**Hand-over: small crop-spraying drone**

I visited a specialist maker of small farm equipment that sells through dealers. They want a crop-spraying hexacopter for treating patches in trial plots and on slopes that a tractor can't reach. They expect to sell 500 a year.

What they need:

- Payload: half a litre (0.5 kg) of water-mixed spray, emptied within 90 seconds, over a swath of about 2 m from 2 m height.
- Flight: 0.12 hours (about 7 minutes) with a full load on one pack, at an average draw of 420 W. Dealers already stock 14.8 V lithium packs with XT60 connectors.
- Lift: at least twice the filled weight, for gusts.
- Size: a 550 mm frame, measured across the motors. It travels ready to fly in a crate 900 x 900 x 450 mm inside. No more than 3 kg filled.
- Ground: it lands on stubble, so nothing but the landing gear may come within 100 mm of level ground. It must take a landing at twice its filled weight, shared by both sides.
- No dripping with the spray off, however the craft is tilted, or after warming by 10 °C in the sun.
- Filling and rinsing in the field without tools.
- Dealers must be able to change an arm, motor or propeller with hand tools and no soldering.
- It holds its position by satellite and reports to the pilot's ground station.
- Underneath it must offer two 10 mm rails, 60 mm apart, for the accessories that dealers sell.

It works outdoors, in its own spray mist. Operators will wipe it down, but not dry it carefully.

The designer's answer:

**What six rotors must lift**

I allow 2.1 kg dry, so 2.6 kg filled, or 25.5 N. Each rotor hovers at 4.25 N. The brief wants twice the weight, so each must reach at least 8.5 N.

On a 550 mm circle, neighbouring motors stand 275 mm apart. An 11 inch propeller (279 mm) would overlap its neighbour. I take 239 mm with 127 mm pitch, which leaves about 34 mm between discs. The arms rise outward by 4 degrees and the rotors lean inward with them, which takes 0.2% of the lift.

Hover needs about 6,600 rpm and 0.07 N m, and the motor gives 0.12 N m continuously. At 10,500 rpm thrust grows to 4.25 x (10,500/6,600)² = 10.8 N, for 0.17 N m at peak; I count on 10.7 N. A 22 x 12 mm stator wound for 920 rpm/V turns the propeller directly at 14.8 V, so no gearing is needed.

The shaft runs in two 4 x 9 x 4 ball bearings. A clip under the lower one takes the thrust. At its 3.2 mm groove the shaft sees 10.7 N / 8 mm² = 1.3 MPa.

Each propeller is moulded round its own nut, right- or left-handed, so blade drag tightens it and it fits only the correct motor. The controllers must therefore coast, since braking would unscrew it.

**Seven minutes from one pack**

A 4 Ah pack holds 59 Wh. With 15% kept back, 59 x 0.85 / 420 = 0.12 h. A 3 Ah pack would give 0.09 h and fail. The pack stands on edge on top of the frame, opposite the liquid.

**Fixed arms between two plates**

The craft spans 785 mm over the propellers and fits the crate whole, so nothing folds. Carbon tube arms would be lighter, but each needs clamps and a motor mount. One moulded arm does all three jobs, and 3,000 a year justify a mould. It is PA6-GF30, with two rails, a spine and triangular ribs, all drawing one way. At 175 mm radius it is 7 mm deep, and full thrust gives 10.7 N x 100 mm / 90 mm³ = 12 MPa.

Posts on the arms hold two 1.6 mm plates 19 mm apart. The lower plate is an FR4 board that also distributes the battery's current, which replaces a harness with twelve branches. The upper is routed phenolic laminate.

**Half a litre under the middle**

A tank on top would put liquid above the electronics and take the battery's place. I hang it below, lengthwise. The square bottle's body is centred about 7 mm ahead of the frame's centre, so emptying hardly shifts the balance. Inside it is 56 mm square and 178 mm long, about 0.54 litres before the neck.

On a flat floor the strainer's windows would begin 3.8 mm up and leave about 30 ml behind. The floor therefore has a well 4 mm deep round the pump's inlet, which brings the windows level with it. About 4 ml stays in the well.

It is strapped under a tray that hangs from the two 10 mm rails. The rails sit in rubber grommets at 60 mm spacing.

**Pressure without drips**

A diaphragm pump primes itself but pulses and weighs more. A centrifugal pump under the bottle floods by gravity. Its 19 mm impeller at 15,000 rpm has a tip speed of 14.9 m/s, and half of ρu² is 1.1 bar. A 1 mm bleed leads trapped air up a riser into the bottle's air space. In spraying it returns some liquid, which stirs the tank.

Each nozzle has a ball valve behind its tip. The spring's 0.11 N on a 2.5 mm seat opens at 0.22 bar. A water column as long as the whole craft, 785 mm, gives 0.08 bar, and 10 °C of sun adds about 0.035 bar plus a little vapour pressure. Behind each 1 mm orifice a loose core spins the flow into a hollow cone. I expect 0.23 litres a minute from each.

The nozzles hang below the left and right rotors, inside their discs, so the downwash carries the droplets.

**Standing on stubble**

Rails, tray, bottle and pump stack down from a plate 259 mm above the ground. The lowest point of that stack, the loop of the pump's leads, is about 111 mm up. The telemetry radio is tied to the right leg (as seen from the front), with its middle 120 mm up the leg from the skid. That puts its lower corner 108 mm above the ground; at 90 mm up the leg the corner would be at 80 mm, too low for the brief.

Two 16 x 14 mm carbon legs splay 18 degrees to skids 296 mm apart. Twice the filled weight puts 25.5 N on each skid. Across the leg that is 7.9 N x 241 mm / 166 mm³ = 11 MPa at the bracket's mouth. In the lower plate, between its lightening slots, the moment is 25.5 N x 101 mm = 2.6 N m. If only the 30 mm strip between two slots carried it, the stress would be 200 MPa, still inside the 345 MPa or so that glass-epoxy board bears in its weaker direction.

**A compass near 28 amps**

A lone lead with 28 A makes 56 µT at 100 mm, about as much as the earth's field. Run in pairs 4 mm apart, the leads make about 2 µT there, but 56 µT again at 20 mm. Near the plugs they spread to about 10 mm, which makes 6 µT at 100 mm. The satellite receiver and compass therefore stand on a mast, 85 mm above the upper plate. Pins and unequal pegs keep the compass facing ahead.

The flight controller lies on foam between the plates, in a closed case that keeps most of the spray off it.

**Supply and leads**

Six 30 A speed controllers face 16.5 A at peak. The XT60 plugs carry 28 A in hover and about 100 A for seconds, within their 120 A burst rating. Only the pump's branch gets a fuse, 4 A, since a blown main fuse would drop the craft; the fuse and its holder aren't in the model yet. Hoses, motor leads and all six speed controllers with their connectors are tied under the arms; left hanging, a controller would tug at its soldered pads.

A sealed arming button on the upper plate keeps all seven drives off, from plugging in and again after each landing, until it is pressed and the pilot, once all hands are clear, starts them from the transmitter. Without it, a stray command could start a propeller beside a hand at the plug or the bottle. The flight controller reads the button only on the ground, so a broken lead can't stop a rotor in flight.

**Making 500 a year**

- Arms, brackets, hangers, propellers and pump shells are moulded, and their walls draw from the mould.
- The plates, tray and shelf are routed from sheet, which needs no mould.
- The controller's case and lid and the pump switch's hood are sintered from PA12 powder. At 500 a year that saves three moulds, and the hood's plug openings would need slides as well.
- Motor bases, bell caps and mast fittings are turned from aluminium, and nozzles from brass.
- The bottle is blown in PET, then drilled.
- Carbon tubes, stators, bearings, battery, speed controllers, radios, hoses and couplings are bought.

**Assembly and repair**

Leads are soldered to the bare lower plate first. Leg brackets, four rail hangers and flight controller follow, then the arms with their motors, the upper plate, tray, rails and shelf. Legs, tank, hoses and mast come next, and propellers last.

To fill or rinse, the user opens a strap, parts a self-closing coupling and stands the bottle in front of the nose, still on its pump lead. Once its ties are cut, a motor comes off with four screws and three push-in connectors. For an arm, the dealer also takes out the upper plate's 24 screws, lifts that plate, pulls the arming button's plug and undoes two more screws from below. The speed controller stays behind, soldered to the lower plate.

**Check against the brief**

- Payload 0.5 litres: met.
- Emptying: missed by about 18 ml: 4 ml stays in the bottle's well and, from a first fill, 11 ml in 0.9 m of hose and 3 ml in the pump. The buyer must say whether that may stay; if the full half litre must be sprayed, the first fill needs 18 ml more, for which the bottle has room. The rest takes 0.482 / 0.46 = 63 s; the flow is to be tested, and what stays behind must be measured.
- Swath of 2 m: to be tested.
- Flight of 0.12 h at 420 W: not shown, since the sum has no margin and rests on an assumed 15% reserve; to be tested, with a larger pack if it falls short.
- Lift: 64 N, 2.5 times the filled weight; to be tested.
- 550 mm frame: met.
- Crate: met, 785 mm across and 380 mm high.
- Mass: 2.6 kg estimated; to be weighed.
- Ground clearance: met, with 108 mm under the radio on the right leg and about 111 mm under the pump's leads.
- Landing on both skids: met in legs and plate by the stresses above; the moulded leg brackets must still be worked out.
- No dripping: the valves hold 0.22 bar against about 0.13; whether drops left beyond them fall is to be tested.
- Filling and rinsing without tools: met; strap, coupling, cap and nozzle tips open by hand.
- Dealer repairs: met for arm, motor and propeller.
- Satellite hold and telemetry: equipment fitted; to be tested in flight.
- XT60 connector and rails: met.
- Spray mist: to be tested; the motors and power plugs are open to it.

Weak spots I accept or must still close:

- A landing on one skid doubles the plate's load, to 400 MPa if only the strip carries it, which is too much. Unless the full width is shown to share it, the plate must be thicker or its slots moved. It also needs a drop test.
- The nozzles differ: the right one stands 360 mm out and droops 42 degrees, the left 343 mm and 30 degrees. The swath may be uneven; if so, both need the same reach and droop.
- The bottle has no baffle, so a part load runs to one end in a hard pitch. It needs one, or a pitch limit in the flight controller.
- Changing a speed controller needs soldering.
- The battery plug is the only isolator, and both plugging in and filling bring hands close to the front propellers. The arming button only tells the flight controller to hold the drives, which must be tried with the propellers off before the first flight.

design.py (build123d, millimetres) builds the pieces and their assembly, and ends with product, the parts list, where each made piece names the folder of its shop programs. Its other words: bodies: what moves as one, the first standing still; joins: how the copies of a body hold; joints: a tree, each at 0 in the pose drawn; stops: copies that meet at the end of a range; springs: their two ends; cables: drawn only; order: each copy with the way it comes from, and how far; show: about six seconds of the product at work; carries: the load of its use; yearly: how many are made in a year; spec: the ratings, loads, sizes and flows of such a product; drives: what moves each axis; tools: tool points with their payload; balances: it walks, flies, swims or balances. Part 1 of 4:

FILE: design.py
"""Crop-spraying hexacopter on a 550 mm frame. The nose, where the bottle's cap points, is -y."""
import math

from build123d import *


# ---------------------------------------------------------------- frame
MOTOR_R = 275
ARM_ANGLES = (300, 0, 60, 120, 180, 240)  # rotors 1 to 6; the odd ones turn counterclockwise
BLADE_ANGLES = (150, 82, 172, 42, 86, 116)  # each propeller against its arm
DIHEDRAL, DRAFT, SEAT_DRAFT = 4, 1, 0.6
PLATE_T, PLATE_GAP, LOWER_Z = 1.6, 19, 259
DECK_Z = LOWER_Z + PLATE_T  # top of the power plate
UPPER_Z = DECK_Z + PLATE_GAP
ROOF_Z = UPPER_Z + PLATE_T
LOWER_LOBE, UPPER_LOBE = (110, 21, 88), (105, 19, 82)  # reach, half width, radius between two arms
PLATE_HOLE, TAPPING_HOLE, PILOT = 2.7, 2.4, 1.8
INSERT_HOLE, INSERT_L, INSERT_HOLE_L = 3.5, 4, 7.5  # the standard hole for an M2.5 heat-set insert, whose 4 mm knurl melts into its wall
VENT_R, VENT_SLOT = 50, (22, 8)  # lightening slots between the arms

ARM_IN, ARM_BEND, PAD_D, PAD_T = 61, 105, 42, 4.5
ARM_WIDTHS = ((ARM_IN, 15), (108, 16), (130, 16), (238, 12.5), (MOTOR_R - 8, 18))  # radius, half width
ARM_DEPTHS = ((126, 10), (175, 7), (250, PAD_T))  # radius, depth
POST_IN, POST_OUT, BOSS_D = 93, 108, 7.5
TAB_SCREW, POST_SCREW, SCREW_Y = 67, 100, 11
RAIL_W, SPINE_W, RIB_W = 3.5, 4, 1.5
LATTICE_FROM, LATTICE_TO, LATTICE_BAYS = 108, 251, 13
MOTOR_HOLES = ((8, 45), (9.5, 135), (8, 225), (9.5, 315))  # the standard 16 x 19 cross of M3 holes
WIDE_HOLES_R, MOTOR_SCREW_L = 12.5, 8  # the arm's slots also take the 25 mm pattern

# ---------------------------------------------------------------- landing gear
TRACK, SPLAY = 148, 18  # half the track
LEG_D, LEG_BORE, LEG_L = 16, 14, 250
TUBE_D, TUBE_BORE, TUBE_L = 10, 8, 240  # skids and rails
SLIP, SOFT_BORE = 0.2, TUBE_D - 0.5  # play of a moulded seat on its tube; bore of the rubber and foam that grip one
FOAM_D, FOAM_L, FOAM_RIBS, RING_D, RING_T = 20, 90, 6, 18, 1.5
SKID_Z = FOAM_D / 2
LEG_AXIS_L = (LOWER_Z - SKID_Z) / math.cos(math.radians(SPLAY))
LEG_TOP_X = TRACK - (LOWER_Z - SKID_Z) * math.tan(math.radians(SPLAY))
SOCKET_D, SOCKET_L, LEDGE, BOLT_DROP, BOLT_FACE = 21, 21, 3.5, 13, 12
FLANGE, FLANGE_T, FLANGE_HOLES = (32, 37), 4.5, (22, 27)
TEE_D, TEE_L, TEE_H, COLLAR_D, COLLAR_H = 15.5, 32, 28, 23, 9
TEE_FLOOR = LEG_AXIS_L - LEDGE - LEG_L
PINCH_Y, PINCH_Z, LUG_D, LUG_W, SLIT_W, SLIT_L = -15, 23.5, 8, 8, 1.2, 14
CAP_D, CAP_L, CAP_END = 13, 13, 2

# ---------------------------------------------------------------- rails, tray and shelf
RAIL_X, RAIL_DROP = 30, 12.5  # rails at the usual gimbal spacing of 60
RAIL_Z = LOWER_Z - RAIL_DROP
HANGER_Y, HANGER_T, HANGER_D, HANGER_SCREWS, TAPPING_L = 47, 5, 18, 16, 9.5
PILOT_L = TAPPING_L - 1
GROMMET_D, GROMMET_RIM, GROMMET_LIP = 13, 15, 1.5
BRACKET_Y = HANGER_Y - HANGER_T - GROMMET_LIP
BRACKET_H, BRACKET_FOOT, BRACKET_SCREWS = 27, 32, 18
TRAY, TRAY_Z = (44, 104), RAIL_Z - BRACKET_H - PLATE_T
TRAY_PAD, FOAM_T, TAPE_T = (32, 68), 3, 1
SHELF, SHELF_Y, SHELF_HANGER_Y = (86, 40), 81, 88
SHELF_Z = RAIL_Z - RAIL_DROP - PLATE_T

# ---------------------------------------------------------------- motor and propeller; heights from the motor's seat
MOTOR_D, BASE_H, BEARING_TUBE_D, BEARING_TUBE_H, STATOR_SEAT_D = 28, 4.5, 11, 19, 12
BEARING, BEARING_BALL, BEARING_STEP_D = (4, 9, 4), 1.5, 7.5  # 684: bore, outside, width
BEARING_PRESS, JOURNAL_PLAY = 0.008, 0.008  # M6 seats; the g6 journal slides in by hand, and shims and clip take the thrust
BASE_VENT_D, BASE_VENT_R, BASE_NOTCH_H = 6, 9.3, 3
STATOR_D, STACK_Z, STACK_H, TEETH, TOOTH_W, COIL_END = 22, 6.5, 12, 12, 1.5, 1.7  # a 2212 stator
AIR_GAP, MAGNETS, MAGNET_ARC = 0.5, 14, 20
COMB_H, COMB_SLOT = 1, 4.6  # teeth on the bell's spigot space the magnets
RING_Z, RING_TOP, RING_BORE = 5, 20, 26
BELL_RIM, BELL_CEILING, BELL_TOP, BELL_TOP_D, BELL_RECESS_D = 22, 21.5, 24.5, 21, 24
BELL_VENTS, BELL_VENT_W, BELL_VENT_R, BELL_VENT_Z = 6, 4, 9, 21
BELL_BOSS_D, BELL_BOSS_H = 9.5, 2.5
PRESS, GLUE_GAP, SHIM_D, SHIM_T, CLIP_GROOVE, CLIP_T = 0.02, 0.04, 5.5, 0.5, 3.2, 0.6  # DIN 6799 groove
SHAFT_END, SHAFT_COLLAR_D, STUD_D, STUD_RELIEF_D, STUD_TOP = -2.5, 7.5, 6, 4.6, 40  # M6 propeller seat
HUB_D, HUB_H = 13, 8
NUT_Z = BELL_TOP + HUB_H
NUT_AF, NUT_HEX_H, NUT_H, NUT_THREAD_L, NUT_HOLE_L = 10, 4, 15, 8.5, 10.2
NUT_SHANK_D, NUT_SHANK_L, NUT_PILOT, NUT_GROOVE = 8.5, 5, 6.05, (7.7, -3.5, -2)  # moulded into the hub; its groove's diameter and ends
BLADE_EDGE, CAMBER = 0.9, 0.04  # the thinnest edge that the mould fills
BLADE = (  # 9.4 x 5 inch: radius, chord, blade angle, thickness, height, sweep
    (0, 8, 0, 3.2, 5, 0), (10, 12, 16, 3, 5.1, 0), (20, 19, 21, 2.6, 5.3, -1), (32, 25, 20, 2.3, 5.6, -2),
    (46, 26, 18, 2.1, 5.6, -2), (65, 24, 15.5, 1.9, 5.4, -1.5), (85, 20, 13, 1.6, 5.5, -1), (103, 15, 11, 1.4, 6, -1),
    (114, 10, 10, 1.2, 6.5, -1.5), (119.5, 5, 9.5, 1.1, 6.6, -3))

# ---------------------------------------------------------------- electrics
BATTERY, BATTERY_Y, BATTERY_STRAP_W, STRAP_T = (24, 160, 44), 12, 20, 1.5
BATTERY_Z = ROOF_Z + TAPE_T
STRAP_SLOT, BATTERY_PAD = (22, 3), (20, 120)
ESC, ESC_R, BULLET_D, BULLET_L, BULLET_R = (44, 24, 6), 128, 5, 26, 217
ESC_PAD_R, ESC_PAD_Y, ESC_PAD_HOLE = 103, 4.5, 2  # between the arm's posts, where the legs don't bend the plate
MAIN_PADS, MAIN_PAD_HOLE = ((8, -68), (23, -62)), 3.5  # plus, minus
AUX_PADS, AUX_PAD_HOLE = ((12, 78), (6, 78)), 1.2
CONTROLLER, CONTROLLER_PAD = (56, 56), (44, 44)
CASE_WALL, CASE_PLAY, CASE_LEDGE, CASE_ROOM, EAR_D = 1.5, 0.3, 1, 5.5, 5.6
CASE_EARS = ((-29.5, -29.5), (29.5, -29.5), (23, 31), (-23, 31))  # the lid fits one way only
CASE_PEGS, PEG_D, PEG_HOLE = ((26, 0), (-26, 8)), 3, 3.6  # they point the gyroscopes ahead, and leave the case free on its foam
CASE_Z = DECK_Z + FOAM_T
CONTROLLER_Z = CASE_Z + CASE_WALL + CASE_LEDGE
BAROMETER_AT, BAROMETER_FOAM = (11, 19), (8, 8, 6)
LED_AT, LIGHT_PIPE = (-6.5, 19), (2, 6.5)
BUTTON, BUTTON_AT = (8, 10), (-59, 34)  # the arming button's shank, and its place on the upper plate
USB_X, USB_PLUG, USB_SOCKET, USB_SOCKET_AT = 12, (11, 9, 5), (20, 11, 6), (64, -37)  # a short lead brings the set-up port to the rim
SOCKETS = {  # JST GH sockets on the flight controller: the way the mouth faces, place along that edge, poles
    "M1": (0, -21, 2), "M2": (0, -13, 2), "RADIO": (0, -3, 4), "GNSS": (0, 9, 6), "M3": (0, 20, 2), "PUMP": (90, 14, 2),
    "RC": (90, 0, 3), "M4": (180, -18, 2), "ARM": (180, -9, 2), "M5": (180, 0, 2), "M6": (180, 18, 2), "POWER": (270, -12, 6)}
PLUGS = {"GH": (1.25, 4.5, 4, 3.5), "Micro-Fit": (3, 3.9, 5.3, 7.4)}  # pitch, width beyond the poles, height, length out of the socket
MOUTH_IN, LEAD_Z, LATCH_H = 0.9, 2.3, 0.8
SWITCH, HOOD_ROOM, HOOD_EARS = (32, 34), 9, ((20, -13), (-20, 15.5))
SWITCH_SOCKETS = {"IN": (90, -9, 2), "SIGNAL": (90, 8, 2), "OUT": (270, 0, 2)}
POWER_SOCKETS = ("IN", "OUT")  # Micro-Fit 3.0; all others are JST GH
RECEIVER, RECEIVER_Y = (34, 22, 9), 57
ANTENNA_D, ANTENNA_L, ANTENNA_TIE_Y, COAX_D = 1.4, 24, 102, 1.1
MODULE, MODULE_AT, MODULE_PLUG_X, MODULE_LEADS_X = (28, 22, 10), (-15, -63), -20, -6.5
UNIT_PAD = (16, 18)
XT60, XT60_POLES, XT60_CUP = (16, 8, 8), 7.2, 4  # XT60: width, height, length of a half's body and of its nose
BALANCE, BALANCE_POLES, BALANCE_PITCH = (14.8, 5.7, 7.7), 5, 2.5  # JST XH: width, height, length
RADIO, RADIO_UP, RADIO_NOSE = (22, 9, 27), 120, (8, 5, 4)
BOOT_L, LEAD_D, SHRINK_T, LABEL_L = 4, 4, 0.5, 11
MAST_AT, MAST_D, MAST_L = (65, 26), 4, 70
FOOT_D, FOOT_T, FOOT_POST_D, FOOT_H, FOOT_SCREWS, MAST_GRIP = 21, 4.5, 8, 22, 14, 11
FOOT_PATTERN = [(-FOOT_SCREWS / 2, 0), (FOOT_SCREWS / 2, 0), (0, FOOT_SCREWS / 2)]  # it fits one way only
MAST_PIN, MAST_PIN_HOLE, MAST_PIN_AT = (1.5, 4), 1.55, 4  # a pin through one wall at each end of the mast keeps the compass facing ahead
SEAT_D, SEAT_T, SEAT_STEM_D, SEAT_H, SEAT_GRIP = 28, 1.5, 6.5, 11.5, 8
MAST_Z = ROOF_Z + FOOT_H - MAST_GRIP
SEAT_Z = MAST_Z + MAST_L - SEAT_GRIP
PUCK_Z = SEAT_Z + SEAT_H + TAPE_T
PUCK_D, PUCK_FLOOR_D, PUCK_SEAM, PUCK_H, PUCK_WALL = 52, 38, 4.5, 13, 1.5
PUCK_PEGS, PUCK_PEG_PLAY = ((11, 3), (-11, 2)), 0.2  # x and diameter
PUCK_POST_R, PUCK_POSTS, PUCK_PIN_D = 16, (75, 195, 315), 1.4  # the first two have pins for the receiver's holes
PUCK_CABLE, PUCK_GROMMET = (-4, 15.3), (2.8, 4.5, 6)  # the grommet's bore, groove and rim
TIE_W, TIE_T = 2.5, 1
ESC_TIE_R, LEAD_TIE_R, HOSE_TIE_R, HOSE_LEAVES_R, END_TIE_R = 146, 225, 232, 238, 250
SPACER, SPACER_R, SPACER_Y = (10, 8, 20), 256, -17  # a stub of tube under the left arm

# ---------------------------------------------------------------- spray kit
BOTTLE_W, BOTTLE_CORNER, BOTTLE_WALL, BOTTLE_BASE_Y = 58, 12, 1, 83
BOTTLE_BODY_L, BOTTLE_SHOULDER, BOTTLE_NECK, BOTTLE_L = 173, 183, 191, 207
SHOULDER_D, NECK_D, NECK_PITCH, THREAD_H, THREAD_AT = 52, 40, 3, 0.8, 198  # 40 x 3 bottle thread
BOTTLE_Z = TRAY_Z - FOAM_T - BOTTLE_W / 2
LID_D, LID_H, LID_TOP, LID_PLAY, LINER, LINER_T = 44, 17, 2, 0.2, (41, 32), 1
LINER_AT = BOTTLE_L - 0.2
LID_AT = LINER_AT + LINER_T + LID_TOP - LID_H
OUTLET_HOLE, VENT_HOLE, VENT_AT = 12, 5, 16
BOTTLE_STRAP_W, BOTTLE_STRAP_Y = 38, -14
PUMP_Y, PUMP_DROP, PUMP_D = -44, 54.5, 29  # lengths along the pump count from its rear face
WELL, WELL_AT, WELL_LEAN = (42, 23, 4), 17, 1.2  # the well in the bottle's floor: length, width and depth; its middle along the pump; its walls' run for each mm of rise
INLET_AT, INLET_D, INLET_BORE, INLET_TOP = 5.5, 8, 4.5, 25.5
INLET_BARB, SADDLE_LIP = (9.6, 1.5), (15, 1.5)  # diameter and height: the lip locks the saddle in the bottle, the barb the pump in the saddle
STRAINER_D, STRAINER_H, STRAINER_STEM = 14, 5, 5
COVER_L, CHAMBER_D, CHAMBER_FROM, CHAMBER_TO = 10.5, 22, 12.5, 19.5
BLEED_D, BLEED_TOP = 1, 17  # a nipple on the chamber's crown lets out the air that the anti-drip valves and the wet strainer would trap
RISER_D, RISER_BORE, RISER_L, RISER_HOLE = 3, 2, 62, 5  # the vent line from that nipple up to the bottle's air space, and its hole in the bottle
SHEAR, SHEAR_L, WELD_LEAD, FLASH_TRAP = 0.3, 1.1, 0.5, 0.4  # shear joints for ultrasonic welding: interference a side, its length, lead-in, depth of the trap
EYE = (2.8, 3, 9.5)  # the passage to the impeller's eye: radii and depth
OUTLET_AT, OUTLET_DROP, OUTLET_D, OUTLET_L = 16, 8.5, 6, 26
PUMP_MOTOR_AT, PUMP_MOTOR_D, PUMP_MOTOR_L, PUMP_SHAFT_D, PUMP_SHAFT_FLAT = 23.5, 24.4, 31, 2, 0.6  # 370 motor
SEAL_D, SEAL_L, MOTOR_BOSS_D, MOTOR_BOSS_L, MOTOR_PIPS = 6, 2, 6.4, 1, 17
HOUSING_END, END_T, TABS = 60, 2.5, (10, -8)
TAB, TAB_SHANK, TAB_TAIL = (2.8, 0.5, 7), (3.2, 1.2), 2.5
MOTOR_LUGS, MOTOR_LUG, CUSHION, CUSHION_GAP = 17.5, (0.4, 2, 3.5), (21, 1.5), 1.2  # the motor's solder lugs, and the O-ring that holds it forward
IMPELLER_D, IMPELLER_WALL, VANES, VANE_FROM, VANE_H = 19, 1.2, 6, 3.6, 4.6
IMPELLER_DISC_D = 11  # beyond it the vanes are open on both sides, which keeps axial thrust off the motor's bushes
COVER_WALL, COVER_FILLET, DUCT_W, DUCT_SUNK, DUCT_CORNER = 2, 1.2, 9.4, 1.4, 2.5  # the pocket in the pump's rear face, and the inlet's duct in it
PUMP_TIE_AT = 44
HOSE_D, HOSE_BORE, HOSE_BEND, BARB_D, BARB_L, BARB_BORE = 6, 4, 35, 4.2, 9, 2.5
TEE_AT, TEE_HUB, TEE_DROOP, LINK_L = (0, 23, LOWER_Z - 3.8), 4, 20, 19
COUPLING_D, COUPLING_L, COUPLING_NOSE, ELBOW_D, ELBOW_AT, ELBOW_TURN = 11, 14, (6, 8), 9, 21, 22
NOZZLE_D, NOZZLE_L, NOZZLE_SLEEVE_D, NOZZLE_SLEEVE_BORE, NOZZLE_SLEEVE_L = 9.5, 14, 10, 6, 33
TIP_D, TIP_L, TIP_THREAD, TIP_PITCH, TIP_STUB = 8.5, 9, 6, 0.75, 7.5  # M6 x 0.75
TIP_SEAL, GLAND_D, GLAND_L, GLAND_PLAY, SEAL_GROOVE_W = (5, 1), 6.6, 2.7, 0.1, 1.5  # O-ring 5 x 1, squeezed by a fifth
LEAD_IN_L, LEAD_IN_ANGLE, LEAD_IN_BLEND = 1, 20, 1  # the gland's mouth is wider than the O-ring, to ISO 3601-2
TIP_BORE, SWIRL_AT, SWIRL_D, ORIFICE, ORIFICE_L = 3.5, 6, 3, 1, 0.8  # a hollow cone of about 55 degrees, 0.25 litres a minute at 1 bar
SWIRL_CORE_T, SWIRL_PLAY, SWIRL_HOLE, SWIRL_HOLE_R, SWIRL_ANGLE = 1.2, 0.1, 0.8, 0.75, 45
SWIRL_SPOT_D, SWIRL_SPOT_AT = 1, 0.3  # spot faces, square to the holes, on which the drill starts: diameter, and height over the hole's middle
VALVE_BALL, VALVE_SEAT, VALVE_LIFT = 4, 2.5, 0.5  # anti-drip valve
TIP_NOSE_L, NOSE_SLOT_W, NOSE_SLOT_L = 1.3, 2, 1.2  # the tip's nose stops the ball at full lift, and the liquid passes through its slot
VALVE_SPRING = (3.3, 0.2, 12, 16.5)  # outside, wire, active coils, free length: 0.11 N on the ball, which opens at 0.2 bar
NOZZLES = {-1: ((-295, 13, 263), 30, 16), 1: ((318, 13, 251), 42, 26)}  # side: where the hose enters the sleeve, droop, length that hangs

BELOW, ABOVE = (Align.CENTER, Align.CENTER, Align.MAX), (Align.CENTER, Align.CENTER, Align.MIN)
FLIP = Rot(180, 0, 0)


# ================================================================ helpers
def tan(degrees):
    return math.tan(math.radians(degrees))


def polar(radius, degrees):
    return radius * math.cos(math.radians(degrees)), radius * math.sin(math.radians(degrees))


def between(rows, x):
    """The value at x on straight lines through rows of (x, value)."""
    for (x0, v0), (x1, v1) in zip(rows, rows[1:]):
        if x <= x1:
            return v0 + (v1 - v0) * (x - x0) / (x1 - x0)
    return rows[-1][1]


def half_section(*points):
    """A closed outline of (radius, z) to revolve about Z; a point with a third number is reached by an arc of that radius."""
    with BuildSketch(Plane.XZ) as section:
        with BuildLine():
            for a, b in zip(points, points[1:] + points[:1]):
                RadiusArc(a[:2], b[:2], b[2]) if len(b) == 3 else Line(a[:2], b[:2])
        make_face()
    return section.sketch


def wrapped(wheels, grow=0):
    """The face inside a band drawn taut round wheels of (x, y, radius), listed counterclockwise."""
    wheels = [(Vector(x, y), r + grow) for x, y, r in wheels]
    ways = []
    for (a, ra), (b, rb) in zip(wheels, wheels[1:] + wheels[:1]):
        ways.append(math.degrees(math.atan2((b - a).Y, (b - a).X) - math.acos((ra - rb) / (b - a).length)))
    with BuildSketch() as inside:
        with BuildLine():
            for k, (centre, r) in enumerate(wheels):
                after, r_after = wheels[(k + 1) % len(wheels)]
                if r:
                    CenterArc(centre, r, ways[k - 1], (ways[k] - ways[k - 1]) % 360)
                Line(centre + Vector(polar(r, ways[k])), after + Vector(polar(r_after, ways[k])))
        make_face()
    return inside.sketch


def make_tube(outside, bore, length):
    with BuildPart() as tube:
        with BuildSketch():
            Circle(outside / 2)
            Circle(bore / 2, mode=Mode.SUBTRACT)
        extrude(amount=length)
    return tube.part


def make_ring(bore, cord):
    with BuildPart() as ring:
        Torus((bore + cord) / 2, cord / 2)
    return ring.part


def make_pad(size, thickness, corner=3):
    with BuildPart() as pad:
        with BuildSketch():
            RectangleRounded(*size, corner)
        extrude(amount=thickness)
    return pad.part


# ================================================================ arms and plates
def arm_top(x):
    return max(x - ARM_BEND, 0) * tan(DIHEDRAL)


def arm_under(x):
    return arm_top(x) - between(ARM_DEPTHS, x)


def arm_half_width(x):
    return between(ARM_WIDTHS, x)


def lattice_window(bay, side, z):
    """One triangle of the arm's two rows, at the height z: the ribs thicken upward."""
    step = (LATTICE_TO - LATTICE_FROM) / LATTICE_BAYS
    xs = [LATTICE_FROM + step * min(max(bay + k, 0), LATTICE_BAYS) for k in (-1, 0, 1)]
    at_spine = (False, True, False) if bay % 2 else (True, False, True)
    ys = [(SPINE_W - RIB_W) / 2 if inner else between(ARM_WIDTHS[:-1], x) - RAIL_W + RIB_W / 2 for x, inner in zip(xs, at_spine)]
    draft = (z - arm_under(xs[1])) * tan(DRAFT)
    with BuildSketch(Plane.XY.offset(z)) as window:
        Polygon(*[(x, side * y) for x, y in zip(xs, ys)][::side * (1 if bay % 2 else -1)], align=None)
        offset(amount=-RIB_W / 2 - draft, kind=Kind.INTERSECTION)
        fillet(window.vertices(), 0.8 - draft)
    return window.sketch


def make_arm():
    """X runs out from the frame's centre; z = 0 is the face under the upper plate. All walls draw downward."""
    tip = MOTOR_R + PAD_D / 2 + 1
    with BuildPart() as arm:
        with BuildSketch(Plane.XY.offset(arm_top(tip))) as plan:
            Polygon(*[(x, -y) for x, y in ARM_WIDTHS], *ARM_WIDTHS[::-1], align=None)
            with Locations((MOTOR_R, 0)):
                Circle(PAD_D / 2)
            fillet(plan.vertices().group_by(Axis.X)[0], 5)
            fillet(plan.vertices().filter_by_position(Axis.X, ARM_WIDTHS[-2][0] - 1, MOTOR_R), 20)
        extrude(amount=-(arm_top(tip) + PLATE_GAP + 1), taper=DRAFT)
        with BuildSketch(Plane.XZ):
            with BuildLine():
                arch = (ARM_DEPTHS[0][0], arm_under(ARM_DEPTHS[0][0]))
                Polyline((POST_OUT, -PLATE_GAP), (POST_IN, -PLATE_GAP), (POST_IN - 2, -PAD_T - 2), (POST_IN - 5, -PAD_T),
                         (ARM_IN - 1, -PAD_T), (ARM_IN - 1, 0), (ARM_BEND, 0), (tip, arm_top(tip)), (tip, arm_under(tip)),
                         *[(x, arm_under(x)) for x, _ in ARM_DEPTHS[::-1]])
                RadiusArc((POST_OUT, -PLATE_GAP), arch, 24)
            make_face()
        extrude(amount=PAD_D, both=True, mode=Mode.INTERSECT)
        # the tunnel between the posts, for the speed controller's leads
        for end, ceiling in ((LATTICE_FROM - 1.5, -PAD_T), (arch[0] + 2, arch[1])):
            with BuildSketch(Plane.XY.offset(-PLATE_GAP - 1)):
                with Locations(((POST_IN - 8 + end) / 2, 0)):
                    Rectangle(end - POST_IN + 8, 2 * (arm_half_width(POST_OUT) - RAIL_W))
            extrude(amount=PLATE_GAP + 1 + ceiling, taper=DRAFT, mode=Mode.SUBTRACT)
        with Locations([(POST_SCREW, side * SCREW_Y, -PLATE_GAP) for side in (1, -1)]):
            Cone(BOSS_D / 2, BOSS_D / 2 + (PLATE_GAP - 1) * tan(DRAFT), PLATE_GAP - 1, align=ABOVE)
        # lattice, and a window in the root
        for bay in range(LATTICE_BAYS + 1):
            for side in (1, -1):
                loft([lattice_window(bay, side, z) for z in (-PLATE_GAP / 2 - 1, arm_top(LATTICE_TO) + 1)], ruled=True, mode=Mode.SUBTRACT)
        with BuildSketch(Plane.XY.offset(-PAD_T - 1)):
            with Locations(((TAB_SCREW + POST_SCREW) / 2 - 1, 0)):
                RectangleRounded(20, 18, 3)
        extrude(amount=PAD_T + 2, taper=DRAFT, mode=Mode.SUBTRACT)
        # motor pad: room for the shaft's clip, screw slots, vents
        with BuildSketch(Plane.XY.offset(arm_under(MOTOR_R) - 2)):
            with Locations((MOTOR_R + PAD_T / 2 * tan(DIHEDRAL), 0)):
                Circle(4.6)
                with PolarLocations((MOTOR_HOLES[0][0] + WIDE_HOLES_R) / 2, 4, 45):
                    SlotCenterToCenter(WIDE_HOLES_R - MOTOR_HOLES[0][0], 3.7)
                with PolarLocations(BASE_VENT_R + 2.5, 4):
                    SlotCenterToCenter(5, BASE_VENT_D + 0.2)
        extrude(amount=PAD_T + 4, taper=DRAFT, mode=Mode.SUBTRACT)
        # holes for M2.5 heat-set inserts
        with Locations([(x, side * SCREW_Y, 0) for x in (TAB_SCREW, POST_SCREW) for side in (1, -1)]):
            Cylinder(INSERT_HOLE / 2, INSERT_HOLE_L, align=BELOW, mode=Mode.SUBTRACT)
        with Locations([(POST_SCREW, side * SCREW_Y, -PLATE_GAP) for side in (1, -1)]):
            Cylinder(INSERT_HOLE / 2, INSERT_HOLE_L, align=ABOVE, mode=Mode.SUBTRACT)
    return arm.part


def round_the_arms(points):
    """Points given on the arm along +x, repeated for all six."""
    return [tuple(Vector(x, y).rotate(Axis.Z, angle))[:2] for angle in ARM_ANGLES for x, y in points]


def plate_outline(reach, half_width, waist):
    """Six lobes, with a hollow arc between each two."""
    with BuildSketch() as outline:
        with BuildLine():
            for angle in ARM_ANGLES:
                a, b, c = (Vector(reach, y).rotate(Axis.Z, angle + turn) for y, turn in ((-half_width, 0), (half_width, 0), (-half_width, 60)))
                Line(a, b)
                ThreePointArc(b, polar(waist, angle + 30), c)
        make_face()
        fillet(outline.vertices(), 5)
    return outline.sketch


POST_HOLES = round_the_arms([(POST_SCREW, side * SCREW_Y) for side in (1, -1)])
TAB_HOLES = round_the_arms([(TAB_SCREW, side * SCREW_Y) for side in (1, -1)])
LEG_HOLES = [(side * LEG_TOP_X + i * FLANGE_HOLES[0] / 2, j * FLANGE_HOLES[1] / 2) for side in (1, -1) for i in (1, -1) for j in (1, -1)]
HANGERS = [(side * RAIL_X, end * HANGER_Y) for side in (1, -1) for end in (1, -1)]
HANGER_HOLES = [(x + i * HANGER_SCREWS / 2, y) for x, y in HANGERS for i in (1, -1)]
SHELF_HOLES = [(side * RAIL_X + i * HANGER_SCREWS / 2, SHELF_HANGER_Y - SHELF_Y) for side in (1, -1) for i in (1, -1)]
TRAY_HOLES = [(i * BRACKET_SCREWS / 2, end * BRACKET_Y) for end in (1, -1) for i in (1, -1)]
FOOT_HOLES = [(MAST_AT[0] + x, MAST_AT[1] + y) for x, y in FOOT_PATTERN]
ESC_PADS = round_the_arms([(ESC_PAD_R, ESC_PAD_Y), (ESC_PAD_R, -ESC_PAD_Y)])  # plus, minus
VENT_ANGLES = (30, 150, 210, 330)


def plate_vents():
    with BuildSketch() as vents:
        with Locations([Location(polar(VENT_R, angle), angle + 90) for angle in VENT_ANGLES]):
            SlotOverall(*VENT_SLOT)
    return vents.sketch


def make_power_plate():
    with BuildPart() as plate:
        with BuildSketch():
            add(plate_outline(*LOWER_LOBE))
            add(plate_vents(), mode=Mode.SUBTRACT)
            for points, d in ((POST_HOLES + LEG_HOLES, PLATE_HOLE), (HANGER_HOLES, TAPPING_HOLE), (ESC_PADS, ESC_PAD_HOLE),
                              (MAIN_PADS, MAIN_PAD_HOLE), (AUX_PADS, AUX_PAD_HOLE), (CASE_PEGS, PEG_HOLE)):
                with Locations(*points):
                    Circle(d / 2, mode=Mode.SUBTRACT)
        extrude(amount=PLATE_T)
    return plate.part


def make_upper_plate():
    with BuildPart() as plate:
        with BuildSketch():
            add(plate_outline(*UPPER_LOBE))
            add(plate_vents(), mode=Mode.SUBTRACT)
            with GridLocations(BATTERY[0] + STRAP_T, 1, 2, 1):
                SlotCenterToCenter(*STRAP_SLOT, rotation=90, mode=Mode.SUBTRACT)
            with Locations(BUTTON_AT):
                Circle(BUTTON[0] / 2 + 0.1, mode=Mode.SUBTRACT)
            with Locations(*POST_HOLES, *TAB_HOLES, *FOOT_HOLES):
                Circle(PLATE_HOLE / 2, mode=Mode.SUBTRACT)
        extrude(amount=PLATE_T)
    return plate.part


# ================================================================ landing gear
def make_leg_bracket(drilled=True):
    """Z is the leg's axis, and the origin lies on the plate's underside."""
    seat = Plane.XY.rotated((0, SPLAY, 0))
    high = 8
    with BuildPart() as bracket:
        with BuildSketch(Plane.XY.offset(high)):
            RectangleRounded(FLANGE[0], FLANGE[1], 5)
        extrude(amount=-2.5 * high, taper=DRAFT)
        split(bisect_by=seat.offset(-FLANGE_T), keep=Keep.TOP)
        with BuildSketch(Plane.XY.offset(-SOCKET_L)):
            Circle(SOCKET_D / 2)
        extrude(amount=SOCKET_L + high, taper=-DRAFT)
        # pads for the cross bolt, and a gusset on the inner side
        with BuildSketch(Plane.XY.offset(2)):
            Rectangle(8.5, 2 * (BOLT_FACE + (BOLT_DROP + 2) * tan(SEAT_DRAFT)))
        extrude(amount=1 - SOCKET_L, taper=SEAT_DRAFT)
        with BuildSketch(Plane.XY.offset(-SOCKET_L + 3)):
            Rectangle(SOCKET_D - 1, 2.5)
        with BuildSketch(Plane.XY.offset(4)):
            with Locations((-2.5, 0)):
                Rectangle(SOCKET_D + 4, 3.3)
        loft()
        split(bisect_by=seat, keep=Keep.BOTTOM)
        bore, throat = LEG_D / 2, LEG_BORE / 2 - 0.5
        mouth, foot = (bore, bore) if drilled else (bore - 0.2, bore - 0.4)  # the seat is moulded with draft, and drilled straight
        revolve(half_section((0, high), (0, -SOCKET_L), (bore + 0.5, -SOCKET_L), (mouth, -SOCKET_L + 0.5 + bore - mouth), (foot, (bore - foot) * tan(31) - LEDGE),
                             (throat, (bore - throat) * tan(31) - LEDGE), (throat - 0.3, high)), Axis.Z, mode=Mode.SUBTRACT)
        with BuildSketch(Plane.XY.offset(-SOCKET_L)):  # the slit that the cross bolt draws shut
            Rectangle(SOCKET_D, SLIT_W + 0.4, align=(Align.MIN, Align.CENTER))
        extrude(amount=SLIT_L - 1, taper=SEAT_DRAFT, mode=Mode.SUBTRACT)
        if drilled:
            with BuildSketch(seat):
                with GridLocations(*FLANGE_HOLES, 2, 2):
                    Circle(INSERT_HOLE / 2)
            extrude(amount=-FLANGE_T - 1, mode=Mode.SUBTRACT)
            with Locations((0, 0, -BOLT_DROP)):
                Cylinder(1.6, 2 * BOLT_FACE, rotation=(90, 0, 0), mode=Mode.SUBTRACT)
    return bracket.part


def make_leg():
    with BuildPart() as leg:
        add(make_tube(LEG_D, LEG_BORE, LEG_L))
        with Locations((0, 0, LEG_L + LEDGE - BOLT_DROP)):
            Cylinder(1.55, LEG_D + 2, rotation=(90, 0, 0), mode=Mode.SUBTRACT)
    return leg.part


def tee_socket_room():
    """The leg's seat in the skid tee and the slit of its pinch collar."""
    bore = (LEG_D + SLIP) / 2
    with BuildPart() as room:
        revolve(half_section((0, TEE_FLOOR), (bore, TEE_FLOOR), (bore, TEE_H - 0.5), (bore + 0.5, TEE_H), (0, TEE_H)), Axis.Z)
        with BuildSketch(Plane.XZ):
            Polygon((-SLIT_W / 2, TEE_H - SLIT_L), (SLIT_W / 2, TEE_H - SLIT_L), (SLIT_W / 2 + 0.15, TEE_H), (-SLIT_W / 2 - 0.15, TEE_H), align=None)
        extrude(amount=-PINCH_Y + LUG_D / 2 + 1)
    return room.part


def make_skid_tee():
    """The skid runs along Y, the leg along Z."""
    with BuildPart() as tee:
        revolve(half_section((0, 0), (TEE_D / 2 - 1, 0), (SOCKET_D / 2, TEE_FLOOR), (SOCKET_D / 2, TEE_H - COLLAR_H - 0.5),
                             (COLLAR_D / 2, TEE_H - COLLAR_H), (COLLAR_D / 2, TEE_H), (0, TEE_H)), Axis.Z)
        Cylinder(TEE_D / 2, TEE_L, rotation=(90, 0, 0))
        with BuildSketch(Plane.YZ):
            with Locations((PINCH_Y + 3, PINCH_Z)):
                SlotCenterToCenter(6, LUG_D)
        extrude(amount=LUG_W / 2, both=True, taper=DRAFT)
        add(tee_socket_room(), mode=Mode.SUBTRACT)
        Cylinder((TUBE_D + SLIP) / 2, TEE_L, rotation=(90, 0, 0), mode=Mode.SUBTRACT)
        chamfer(tee.edges().filter_by(GeomType.CIRCLE).filter_by(lambda e: abs(e.radius - (TUBE_D + SLIP) / 2) < 0.01), 0.4)
        with Locations((0, PINCH_Y, PINCH_Z)):
            Cylinder(1.7, LUG_W, rotation=(0, 90, 0), mode=Mode.SUBTRACT)
    return tee.part


def make_skid_sleeve():
    r, pitch = FOAM_D / 2, FOAM_L / FOAM_RIBS
    grooves = [point for k in range(1, FOAM_RIBS) for point in ((r, k * pitch - 1.2), (r - 1.5, k * pitch - 0.5), (r - 1.5, k * pitch + 0.5), (r, k * pitch + 1.2))]
    with BuildPart() as sleeve:
        revolve(half_section((SOFT_BORE / 2, 0), (r - 1, 0), (r, 1), *grooves, (r, FOAM_L - 1), (r - 1, FOAM_L), (SOFT_BORE / 2, FOAM_L)), Axis.Z)
    return sleeve.part


def make_sleeve_ring():
    return make_tube(RING_D, SOFT_BORE, RING_T)


def make_skid_cap():
    """Open at z = 0."""
    bore = SOFT_BORE / 2
    with BuildPart() as cap:
        revolve(half_section((bore + 0.4, 0), (CAP_D / 2, 0), (CAP_D / 2 - 0.2, CAP_L - 2.5), (CAP_D / 2 - 2.7, CAP_L, -2.5), (0, CAP_L),
                             (0, CAP_L - CAP_END), (bore, CAP_L - CAP_END), (bore, 0.6)), Axis.Z)
    return cap.part


# ================================================================ rails, tray and shelf
def make_rail_hanger():
    """The rail runs along Y; the foot is on top."""
    foot = HANGER_SCREWS / 2 + 3
    with BuildPart() as hanger:
        with BuildSketch(Plane.XZ):
            Circle(HANGER_D / 2)
            Polygon((-HANGER_D / 2, 0), (HANGER_D / 2, 0), (foot, RAIL_DROP - PILOT_L - 1), (foot, RAIL_DROP), (-foot, RAIL_DROP),
                    (-foot, RAIL_DROP - PILOT_L - 1), align=None)
            Circle(GROMMET_D / 2, mode=Mode.SUBTRACT)
        extrude(amount=HANGER_T / 2, both=True)
        with Locations([(i * HANGER_SCREWS / 2, 0, RAIL_DROP) for i in (1, -1)]):
            Cylinder(PILOT / 2, PILOT_L, align=BELOW, mode=Mode.SUBTRACT)
    return hanger.part


def make_grommet(diameters, wall, lip):
    """diameters: bore, groove and rim."""
    inner, outer, r = wall / 2, wall / 2 + lip, 2 / 3 * lip
    bore, groove, rim = (d / 2 for d in diameters)
    with BuildPart() as grommet:
        revolve(half_section((bore, -outer), (rim - r, -outer), (rim, -outer + r, -r), (rim, -inner), (groove, -inner), (groove, inner),
                             (rim, inner), (rim, outer - r), (rim - r, outer, -r), (bore, outer)), Axis.Z)
    return grommet.part


def make_tray_bracket():
    """Hangs on both rails, which run along Y through z = 0."""
    foot, bar = BRACKET_FOOT / 2, PILOT_L + 1
    with BuildPart() as bracket:
        with BuildSketch(Plane.XZ) as outline:
            Polygon((-foot, -BRACKET_H), (foot, -BRACKET_H), (RAIL_X + 5, -3), (RAIL_X - 7, 1), (foot - 7, bar - BRACKET_H),
                    (7 - foot, bar - BRACKET_H), (7 - RAIL_X, 1), (-RAIL_X - 5, -3), align=None)
            fillet(outline.vertices().group_by(Axis.Y)[1], 3)
            with GridLocations(2 * RAIL_X, 1, 2, 1):
                Circle(TUBE_D / 2 + 3)
                Circle((TUBE_D + SLIP) / 2, mode=Mode.SUBTRACT)
            for side in (1, -1):
                with Locations((side * 20.5, -13.5)):
                    SlotCenterToCenter(9, 3, rotation=side * 54, mode=Mode.SUBTRACT)
        extrude(amount=HANGER_T / 2, both=True)
        with Locations([(i * BRACKET_SCREWS / 2, 0, -BRACKET_H) for i in (1, -1)]):
            Cylinder(PILOT / 2, PILOT_L, align=ABOVE, mode=Mode.SUBTRACT)
    return bracket.part


def make_tray():
    with BuildPart() as tray:
        with BuildSketch():
            RectangleRounded(*TRAY, 8)
            with GridLocations(1, 34, 1, 2):  # lightening slots
                SlotOverall(26, 10, rotation=90, mode=Mode.SUBTRACT)
            with Locations(*TRAY_HOLES):
                Circle(TAPPING_HOLE / 2, mode=Mode.SUBTRACT)
        extrude(amount=PLATE_T)
    return tray.part


def make_shelf():
    with BuildPart() as shelf:
        with BuildSketch():
            RectangleRounded(*SHELF, 5)
            with Locations([(side * RAIL_X, -8) for side in (1, -1)]):  # slots for ties
                SlotOverall(14, 5, mode=Mode.SUBTRACT)
            with Locations(*SHELF_HOLES, *HOOD_EARS):
                Circle(TAPPING_HOLE / 2, mode=Mode.SUBTRACT)
        extrude(amount=PLATE_T)
    return shelf.part


# ================================================================ motor and propeller
def base_section():
    seat, step, top = (BEARING[1] - BEARING_PRESS) / 2, BEARING_STEP_D / 2, BEARING_TUBE_H
    tube, r = (BEARING_TUBE_D - GLUE_GAP) / 2, MOTOR_D / 2
    return ((seat + 0.3, 0), (r - 0.4, 0), (r, 0.4), (r, BASE_H), (STATOR_SEAT_D / 2, BASE_H), (STATOR_SEAT_D / 2, STACK_Z), (tube, STACK_Z),
            (tube, top - 0.3), (tube - 0.3, top), (seat + 0.3, top), (seat, top - 0.3), (seat, top - BEARING[2]), (step, top - BEARING[2]),
            (step, BEARING[2]), (seat, BEARING[2]), (seat, 0.3))


def make_motor_base():
    with BuildPart() as base:
        revolve(half_section(*base_section()), Axis.Z)
        with PolarLocations(BASE_VENT_R, 4):
            Cylinder(BASE_VENT_D / 2, BASE_H, align=ABOVE, mode=Mode.SUBTRACT)
            Box(MOTOR_D / 2, BASE_VENT_D, BASE_NOTCH_H, align=(Align.MIN, Align.CENTER, Align.MIN), mode=Mode.SUBTRACT)
        with Locations([polar(*hole) for hole in MOTOR_HOLES]):
            Cylinder(1.5, BASE_H, align=ABOVE, mode=Mode.SUBTRACT)
    return base.part


def make_stator_core():
    with BuildPart() as core:
        with BuildSketch(Plane.XY.offset(STACK_Z)):
            Circle(STATOR_D / 2)
            Circle(STATOR_D / 2 - 0.9, mode=Mode.SUBTRACT)
            with PolarLocations(STATOR_D / 2, TEETH, 180 / TEETH):
                Rectangle(3, 1.4, mode=Mode.SUBTRACT)
            Circle(BEARING_TUBE_D / 2 + 1.2)
            with PolarLocations(8.4, TEETH):
                Rectangle(4.2, TOOTH_W)
            Circle(BEARING_TUBE_D / 2, mode=Mode.SUBTRACT)
        extrude(amount=STACK_H)
    return core.part


def make_winding():
    """A coil on each tooth, and the ring of cross-over wires under the yoke."""
    inner, outer, middle = 6.9, 9.7, STACK_Z + STACK_H / 2
    with BuildPart() as coil:
        for r, width in ((inner, 3.3), (outer, 4.5)):
            with BuildSketch(Plane.YZ.offset(r)):
                with Locations((0, middle)):
                    RectangleRounded(width, STACK_H + 2 * COIL_END, 1.4)
        loft()
        with Locations((outer, 0, middle)):
            Box(outer, TOOTH_W, STACK_H, mode=Mode.SUBTRACT)
    with BuildPart() as winding:
        with PolarLocations(0, TEETH):
            add(coil.part)
        with Locations((0, 0, STACK_Z - 1.3)):
            add(make_tube(2 * inner + 1, STATOR_SEAT_D + 0.6, 1))
    return winding.part


def bell_section():
    r, spigot, bore, top = MOTOR_D / 2, (RING_BORE - GLUE_GAP) / 2, STUD_D / 2, BELL_TOP + BELL_BOSS_H
    foot = STACK_Z + STACK_H - COMB_H
    return ((BELL_RECESS_D / 2, foot), (spigot - 0.3, foot), (spigot, foot + 0.3), (spigot, RING_TOP), (r, RING_TOP), (r, BELL_RIM),
            (BELL_TOP_D / 2, BELL_TOP), (BELL_BOSS_D / 2, BELL_TOP), (BELL_BOSS_D / 2, top - 0.3), (BELL_BOSS_D / 2 - 0.3, top), (bore, top),
            (bore, BELL_CEILING + 0.3), (bore + 0.3, BELL_CEILING), (BELL_RECESS_D / 2, BELL_CEILING))


def make_bell_cap():
    with BuildPart() as cap:
        revolve(half_section(*bell_section()), Axis.Z)
        with BuildSketch(Plane.XY.offset(BELL_VENT_Z)):
            with PolarLocations(BELL_VENT_R + 4, BELL_VENTS):
                SlotCenterToCenter(8, BELL_VENT_W)
        extrude(amount=BELL_TOP, mode=Mode.SUBTRACT)
        with Locations((0, 0, STACK_Z + STACK_H)), PolarLocations(RING_BORE / 2, MAGNETS, MAGNET_ARC / 2):
            Box(4, COMB_SLOT, COMB_H, align=BELOW, mode=Mode.SUBTRACT)
    return cap.part


def make_flux_ring():
    r, bore = MOTOR_D / 2, RING_BORE / 2
    with BuildPart() as ring:
        revolve(half_section((bore, RING_Z), (r, RING_Z), (r, RING_TOP), (bore + 0.3, RING_TOP), (bore, RING_TOP - 0.3)), Axis.Z)
    return ring.part


def make_bearing_ring(outer):
    """The balls are drawn as one ring, with the outer race"""
    bore, outside, width = BEARING
    pitch = (bore + outside) / 4
    with BuildPart() as ring:
        add(make_tube(outside, 6, width) if outer else make_tube(5.6, bore, width))
        with Locations((0, 0, width / 2)):
            Torus(pitch, BEARING_BALL / 2 + (0 if outer else 0.02), mode=Mode.ADD if outer else Mode.SUBTRACT)
    return ring.part


def make_magnet():
    inner, outer = STATOR_D / 2 + AIR_GAP, RING_BORE / 2 - 0.03
    with BuildPart() as magnet:
        revolve(half_section((inner, STACK_Z), (outer, STACK_Z), (outer, STACK_Z + STACK_H), (inner, STACK_Z + STACK_H)), Axis.Z, MAGNET_ARC)
    return magnet.part


def shaft_section():
    journal, groove, collar = (BEARING[0] - JOURNAL_PLAY) / 2, CLIP_GROOVE / 2, SHAFT_COLLAR_D / 2
    seat, stud, relief = (STUD_D + PRESS) / 2, STUD_D / 2, STUD_RELIEF_D / 2
    shoulder, seat_top, clip = BEARING_TUBE_H + SHIM_T, BELL_TOP + BELL_BOSS_H, -SHIM_T - CLIP_T - 0.05
    return ((0, SHAFT_END), (journal - 0.3, SHAFT_END), (journal, SHAFT_END + 0.3), (journal, clip), (groove, clip), (groove, -SHIM_T),
            (journal, -SHIM_T), (journal, shoulder), (collar, shoulder), (collar, BELL_CEILING), (seat, BELL_CEILING), (seat, seat_top - 0.3),
            (stud, seat_top), (stud, NUT_Z - 2), (relief, NUT_Z - 2), (relief, NUT_Z), (stud, NUT_Z), (stud, STUD_TOP - 0.7),
            (stud - 0.7, STUD_TOP), (0, STUD_TOP))


def make_motor_shaft():
    """The stud's thread is M6: right-hand for a counterclockwise rotor, left-hand for a clockwise one."""
    with BuildPart() as shaft:
        revolve(half_section(*shaft_section()), Axis.Z)
    return shaft.part


def camber_point(row, u, hand):
    """A point on a blade's middle surface; u runs from 0 at the leading edge to 1 at the trailing edge."""
    r, chord, angle, _, height, sweep = row
    y = (0.5 - u) * chord * math.cos(math.radians(angle))
    return Vector(r, hand * (y + sweep), height + y * tan(angle) + 4 * CAMBER * chord * u * (1 - u) * bool(r))


def blade_section(row, hand):
    stations = [k / 8 for k in range(9)]
    fullness = (0, 0.75, 0.98, 1, 0.92, 0.76, 0.55, 0.3, 0)
    halves = [Vector(0, 0, BLADE_EDGE + (row[3] - BLADE_EDGE) * f) / 2 for f in fullness]
    top, bottom = ([camber_point(row, u, hand) + half * side for u, half in zip(stations, halves)] for side in (1, -1))
    return Face(Wire([Edge.make_spline(top, parameters=stations), Edge.make_line(top[-1], bottom[-1]),
                      Edge.make_spline(bottom[::-1], parameters=stations), Edge.make_line(bottom[0], top[0])]))

def make_propeller(hand):
    """hand: 1 turns counterclockwise seen from above, -1 clockwise. It is moulded round its nut, so it screws only onto a motor of its own hand,
    and the drag of its blades tightens it on the bell."""
    with BuildPart() as blade:
        loft([blade_section(row, hand) for row in BLADE])
        split(bisect_by=Plane.YZ.offset(STUD_D / 2 - 1))
    waist, lean = BLADE[0][4], tan(1.5)
    with BuildPart() as propeller:
        revolve(half_section((0, 0), (HUB_D / 2 - waist * lean, 0), (HUB_D / 2, waist), (HUB_D / 2 - (HUB_H - waist) * lean, HUB_H), (0, HUB_H)), Axis.Z)
        with PolarLocations(0, 2):
            add(blade.part)
        Cone(BELL_BOSS_D / 2 + 0.3, BELL_BOSS_D / 2 + 0.2, HUB_H - NUT_SHANK_L, align=ABOVE, mode=Mode.SUBTRACT)
        with Locations((0, 0, HUB_H)):
            add(revolve(half_section((0, -NUT_SHANK_L), *NUT_SHANK, (0, 0)), Axis.Z, mode=Mode.PRIVATE), mode=Mode.SUBTRACT)
    return propeller.part


NUT_SHANK = ((NUT_SHANK_D / 2, -NUT_SHANK_L), (NUT_SHANK_D / 2, NUT_GROOVE[1]), (NUT_GROOVE[0] / 2, NUT_GROOVE[1]), (NUT_GROOVE[0] / 2, NUT_GROOVE[2]),
             (NUT_SHANK_D / 2, NUT_GROOVE[2]), (NUT_SHANK_D / 2, 0))
NUT_DOME = ((NUT_AF / 2 + 0.9, 0), (NUT_AF / 2 + 0.9, NUT_HEX_H - 0.6), (NUT_AF / 2 - 0.1, NUT_HEX_H), (2.6, NUT_H - 1.5, -20), (0, NUT_H, -3))


def make_propeller_nut(bored=True):
    """z = 0 is the top of the hub. The shank is knurled on both sides of its groove; its bore centres the propeller on the shaft."""
    core, pilot = STUD_D / 2 - 0.5, NUT_PILOT / 2
    bore = ((0, NUT_HOLE_L + core * tan(31)), (core, NUT_HOLE_L), (core, NUT_THREAD_L), (STUD_D / 2, NUT_THREAD_L), (STUD_D / 2, 0), (pilot, 0),
            (pilot, 0.3 - NUT_SHANK_L), (pilot + 0.3, -NUT_SHANK_L))
    with BuildPart() as nut:
        revolve(half_section(*NUT_SHANK, *NUT_DOME, *(bore if bored else [(0, -NUT_SHANK_L)])), Axis.Z)
        with BuildSketch():
            RegularPolygon(NUT_AF / 2, 6, major_radius=False)
        extrude(amount=NUT_H, both=True, mode=Mode.INTERSECT)
    return nut.part


# ================================================================ antenna mast
def pin_place(z):
    """On the mast's axis, with Z to the rear."""
    return Pos(0, 0, z) * Rot(-90, 0, 0)


FOOT_PIN_Z, SEAT_PIN_Z = FOOT_H - MAST_GRIP + MAST_PIN_AT, SEAT_GRIP - MAST_PIN_AT


def make_mast():
    with BuildPart() as mast:
        add(make_tube(MAST_D, MAST_D / 2, MAST_L))
        with Locations(pin_place(MAST_PIN_AT), pin_place(MAST_L - MAST_PIN_AT)):
            Cylinder(MAST_PIN_HOLE / 2, MAST_D, align=ABOVE, mode=Mode.SUBTRACT)
    return mast.part


def foot_section():
    bore, post = MAST_D / 2 + 0.05, FOOT_POST_D / 2
    return ((0, 0), (FOOT_D / 2, 0), (FOOT_D / 2, FOOT_T - 0.5), (FOOT_D / 2 - 0.5, FOOT_T), (post + 1, FOOT_T), (post, FOOT_T + 1, 1), (post, FOOT_H - 1),
            (post - 1, FOOT_H), (bore + 0.3, FOOT_H), (bore, FOOT_H - 0.3), (bore, FOOT_H - MAST_GRIP), (0, FOOT_H - MAST_GRIP))


def make_mast_foot():
    with BuildPart() as foot:
        revolve(half_section(*foot_section()), Axis.Z)
        with Locations(*FOOT_PATTERN):
            Cylinder(1.25, FOOT_T, align=ABOVE, mode=Mode.SUBTRACT)
        with Locations(pin_place(FOOT_PIN_Z)):
            Cylinder(MAST_PIN_HOLE / 2, FOOT_POST_D, align=ABOVE, mode=Mode.SUBTRACT)
    return foot.part


def seat_section():
    bore, stem, under = MAST_D / 2 + 0.05, SEAT_STEM_D / 2, SEAT_H - SEAT_T
    return ((0, SEAT_GRIP), (bore, SEAT_GRIP), (bore, 0.3), (bore + 0.3, 0), (stem, 0), (stem, under - 2), (stem + 2, under, 2), (SEAT_D / 2, under),
            (SEAT_D / 2, SEAT_H), (0, SEAT_H))


def make_mast_seat():
    with BuildPart() as seat:
        revolve(half_section(*seat_section()), Axis.Z)
        with Locations(pin_place(SEAT_PIN_Z)):
            Cylinder(MAST_PIN_HOLE / 2, SEAT_STEM_D, align=ABOVE, mode=Mode.SUBTRACT)
        for x, d in PUCK_PEGS:
            with Locations((x, 0, SEAT_H)):
                Cylinder((d + PUCK_PEG_PLAY) / 2, SEAT_T, align=BELOW, mode=Mode.SUBTRACT)
    return seat.part


def make_puck_base():
    r, floor, w = PUCK_D / 2, PUCK_FLOOR_D / 2, PUCK_WALL
    with BuildPart() as base:
        revolve(half_section((0, 0), (floor, 0), (r, PUCK_SEAM - 1, -11), (r, PUCK_SEAM), (r - w - 0.05, PUCK_SEAM), (r - w - 0.1, PUCK_SEAM + 1.2),
                             (r - w - 1.1, PUCK_SEAM + 1.2), (r - w - 1.2, PUCK_SEAM - 0.4), (floor - 0.2, w, 7), (0, w)), Axis.Z)
        with Locations([(*polar(PUCK_POST_R, angle), w) for angle in PUCK_POSTS]):
            Cylinder(1.3, PUCK_SEAM - w - 0.5, align=ABOVE)
        with Locations([(*polar(PUCK_POST_R, angle), w) for angle in PUCK_POSTS[:2]]):
            Cylinder(PUCK_PIN_D / 2, PUCK_SEAM - w + 1, align=ABOVE)
        for x, d in PUCK_PEGS:
            with Locations((x, 0)):
                peg = Cylinder(d / 2, TAPE_T + SEAT_T, align=BELOW)
            chamfer(peg.edges().sort_by(Axis.Z)[0], 0.3)
        with Locations(PUCK_CABLE):
            Cylinder(PUCK_GROMMET[1] / 2, w + 1, align=ABOVE, mode=Mode.SUBTRACT)
    return base.part


def make_puck_lid():
    r, w, rim = PUCK_D / 2, PUCK_WALL, PUCK_SEAM + 2
    with BuildPart() as lid:
        revolve(half_section((r - w, PUCK_SEAM), (r, PUCK_SEAM), (r - 0.1, rim), (r - 3, rim + 3, -4), (3, PUCK_H, -75), (0, PUCK_H), (0, PUCK_H - w), (3, PUCK_H - w),
                             (r - 3.5, rim + 1.6, 73), (r - w - 0.05, rim - 0.3, 2.6)), Axis.Z)
    return lid.part


def make_satellite_receiver():
    with BuildPart() as receiver:
        with BuildSketch(Plane.XY.offset(PUCK_SEAM - 0.5)):
            Circle(21)
            with Locations([polar(PUCK_POST_R, angle) for angle in PUCK_POSTS[:2]]):
                Circle(PUCK_PIN_D / 2 + 0.1, mode=Mode.SUBTRACT)
        extrude(amount=1)
        with BuildSketch(Plane.XY.offset(PUCK_SEAM + 0.5)):
            RectangleRounded(25, 25, 2)  # ceramic patch
        extrude(amount=4)
        with Locations((0, 0, PUCK_SEAM - 0.5)):
            Box(16, 12, 2.2, align=BELOW)
    return receiver.part


# ================================================================ electric units
def make_battery():
    with BuildPart() as battery:
        Box(*BATTERY, align=ABOVE)
        fillet(battery.edges(), 3)
        with BuildSketch(Plane.XZ.offset(BATTERY[1] / 2)):  # the wrap is open at the leads' end
            with Locations((0, BATTERY[2] / 2 + 1)):
                RectangleRounded(BATTERY[0] - 7, BATTERY[2] - 10, 8)
        extrude(amount=-1, mode=Mode.SUBTRACT)
    return battery.part


def make_battery_strap():
    """Round the pack and under the upper plate, whose top is z = 0, with its free tail to the left."""
    x, top = BATTERY[0] / 2, TAPE_T + BATTERY[2]
    wheels = [(x, -PLATE_T, 0), (x - 3, top - 3, 3), (3 - x, top - 3, 3), (-x, -PLATE_T, 0)]
    with BuildPart() as strap:
        with BuildSketch(Plane.XZ):
            add(wrapped(wheels, STRAP_T))
            add(wrapped(wheels), mode=Mode.SUBTRACT)
            Polygon((-x - 0.5, 3), (-x - 0.5, 3 + STRAP_T), (-56, 4 + STRAP_T), (-80, 7 + STRAP_T), (-90, 11 + STRAP_T), (-90.5, 11), (-80, 7), (-56, 4), align=None)
        extrude(amount=BATTERY_STRAP_W / 2, both=True)
    return strap.part


def make_speed_controller():
    """In heat-shrink; hangs under z = 0, with its supply leads at x = 0."""
    with BuildPart() as esc:
        with BuildSketch(Plane.YZ):
            with Locations((0, -ESC[2] / 2)):
                RectangleRounded(ESC[1], ESC[2], 2)
        extrude(amount=ESC[0])
        chamfer(esc.edges().filter_by(lambda e: abs(e.position_at(0).X - e.position_at(1).X) < 0.01), 1)
    return esc.part


def make_bullet():
    """A mated pair in heat-shrink, along X."""
    r = BULLET_D / 2
    with BuildPart() as bullet:
        with BuildSketch():
            Polygon((0, 0), (BULLET_L, 0), (BULLET_L, 1.3), (BULLET_L - 4, r - 0.4), (BULLET_L - 8, r - 0.4), (BULLET_L - 9, r), (4, r), (0, 1.4), align=None)
        revolve(axis=Axis.X)
    return bullet.part


def xt60_outline(inset=0):
    with BuildSketch() as outline:
        Rectangle(XT60[0] - 2 * inset, XT60[1] - 2 * inset)
        chamfer(outline.vertices().group_by(Axis.X)[-1], 2.5 - inset / 2)
    return outline.sketch


def make_xt60(male):
    """XT60, keyed by two cut corners. The leads enter at z = 0; a mated pair is three body lengths long."""
    length = XT60[2]
    with BuildPart() as plug:
        extrude(xt60_outline(), amount=2 * length if male else length)
        with BuildSketch(Plane.XY.offset(length)):
            add(xt60_outline(1))
        extrude(amount=length, mode=Mode.SUBTRACT if male else Mode.ADD)
        with Locations((0, 0, length)), GridLocations(XT60_POLES, 1, 2, 1):
            Cylinder(1.75, length - male, align=ABOVE, mode=Mode.ADD if male else Mode.SUBTRACT)
        with GridLocations(XT60_POLES, 1, 2, 1):  # solder cups
            Cylinder(2.05, XT60_CUP, align=ABOVE, mode=Mode.SUBTRACT)
        with Locations([(0, side * XT60[1] / 2, z) for side in (1, -1) for z in (2, 4, 6)]):  # finger grips
            Box(8, 0.8, 1, mode=Mode.SUBTRACT)
    return plug.part


def make_plug_boot():
    """Covers the solder cups of an XT60; it ends at z = 0."""
    with BuildPart() as boot:
        extrude(xt60_outline(), amount=-BOOT_L, taper=8)
        with GridLocations(XT60_POLES, 1, 2, 1):
            Cylinder(LEAD_D / 2 + 0.05, BOOT_L, align=BELOW, mode=Mode.SUBTRACT)
    return boot.part


def make_lead_label():
    """Heat-shrink round two leads that lie side by side along X."""
    with BuildPart() as label:
        with BuildSketch():
            SlotCenterToCenter(LEAD_D, LEAD_D + 2 * SHRINK_T + 0.2)
            SlotCenterToCenter(LEAD_D, LEAD_D + 0.2, mode=Mode.SUBTRACT)
        extrude(amount=LABEL_L)
    return label.part


def make_balance_plug():
    """A tap on each cell, for the charger. The leads enter at z = 0."""
    with BuildPart() as plug:
        Box(BALANCE[0], BALANCE[1], 1, align=ABOVE)
        Box(BALANCE[0] - 1.6, BALANCE[1] - 1.6, BALANCE[2], align=ABOVE)
        with Locations((0, -BALANCE[1] / 2 + 0.8, 0)), GridLocations(BALANCE[0] - 5, 1, 2, 1):  # keys
            Box(1, 1.6, BALANCE[2], align=ABOVE)
        with GridLocations(BALANCE_PITCH, 1, BALANCE_POLES, 1):
            Box(1.8, 2.4, BALANCE[2] - 1, align=ABOVE, mode=Mode.SUBTRACT)
    return plug.part


def plug_size(poles, series):
    pitch, rim, height, length = PLUGS[series]
    return length, (poles - 1) * pitch + rim, height
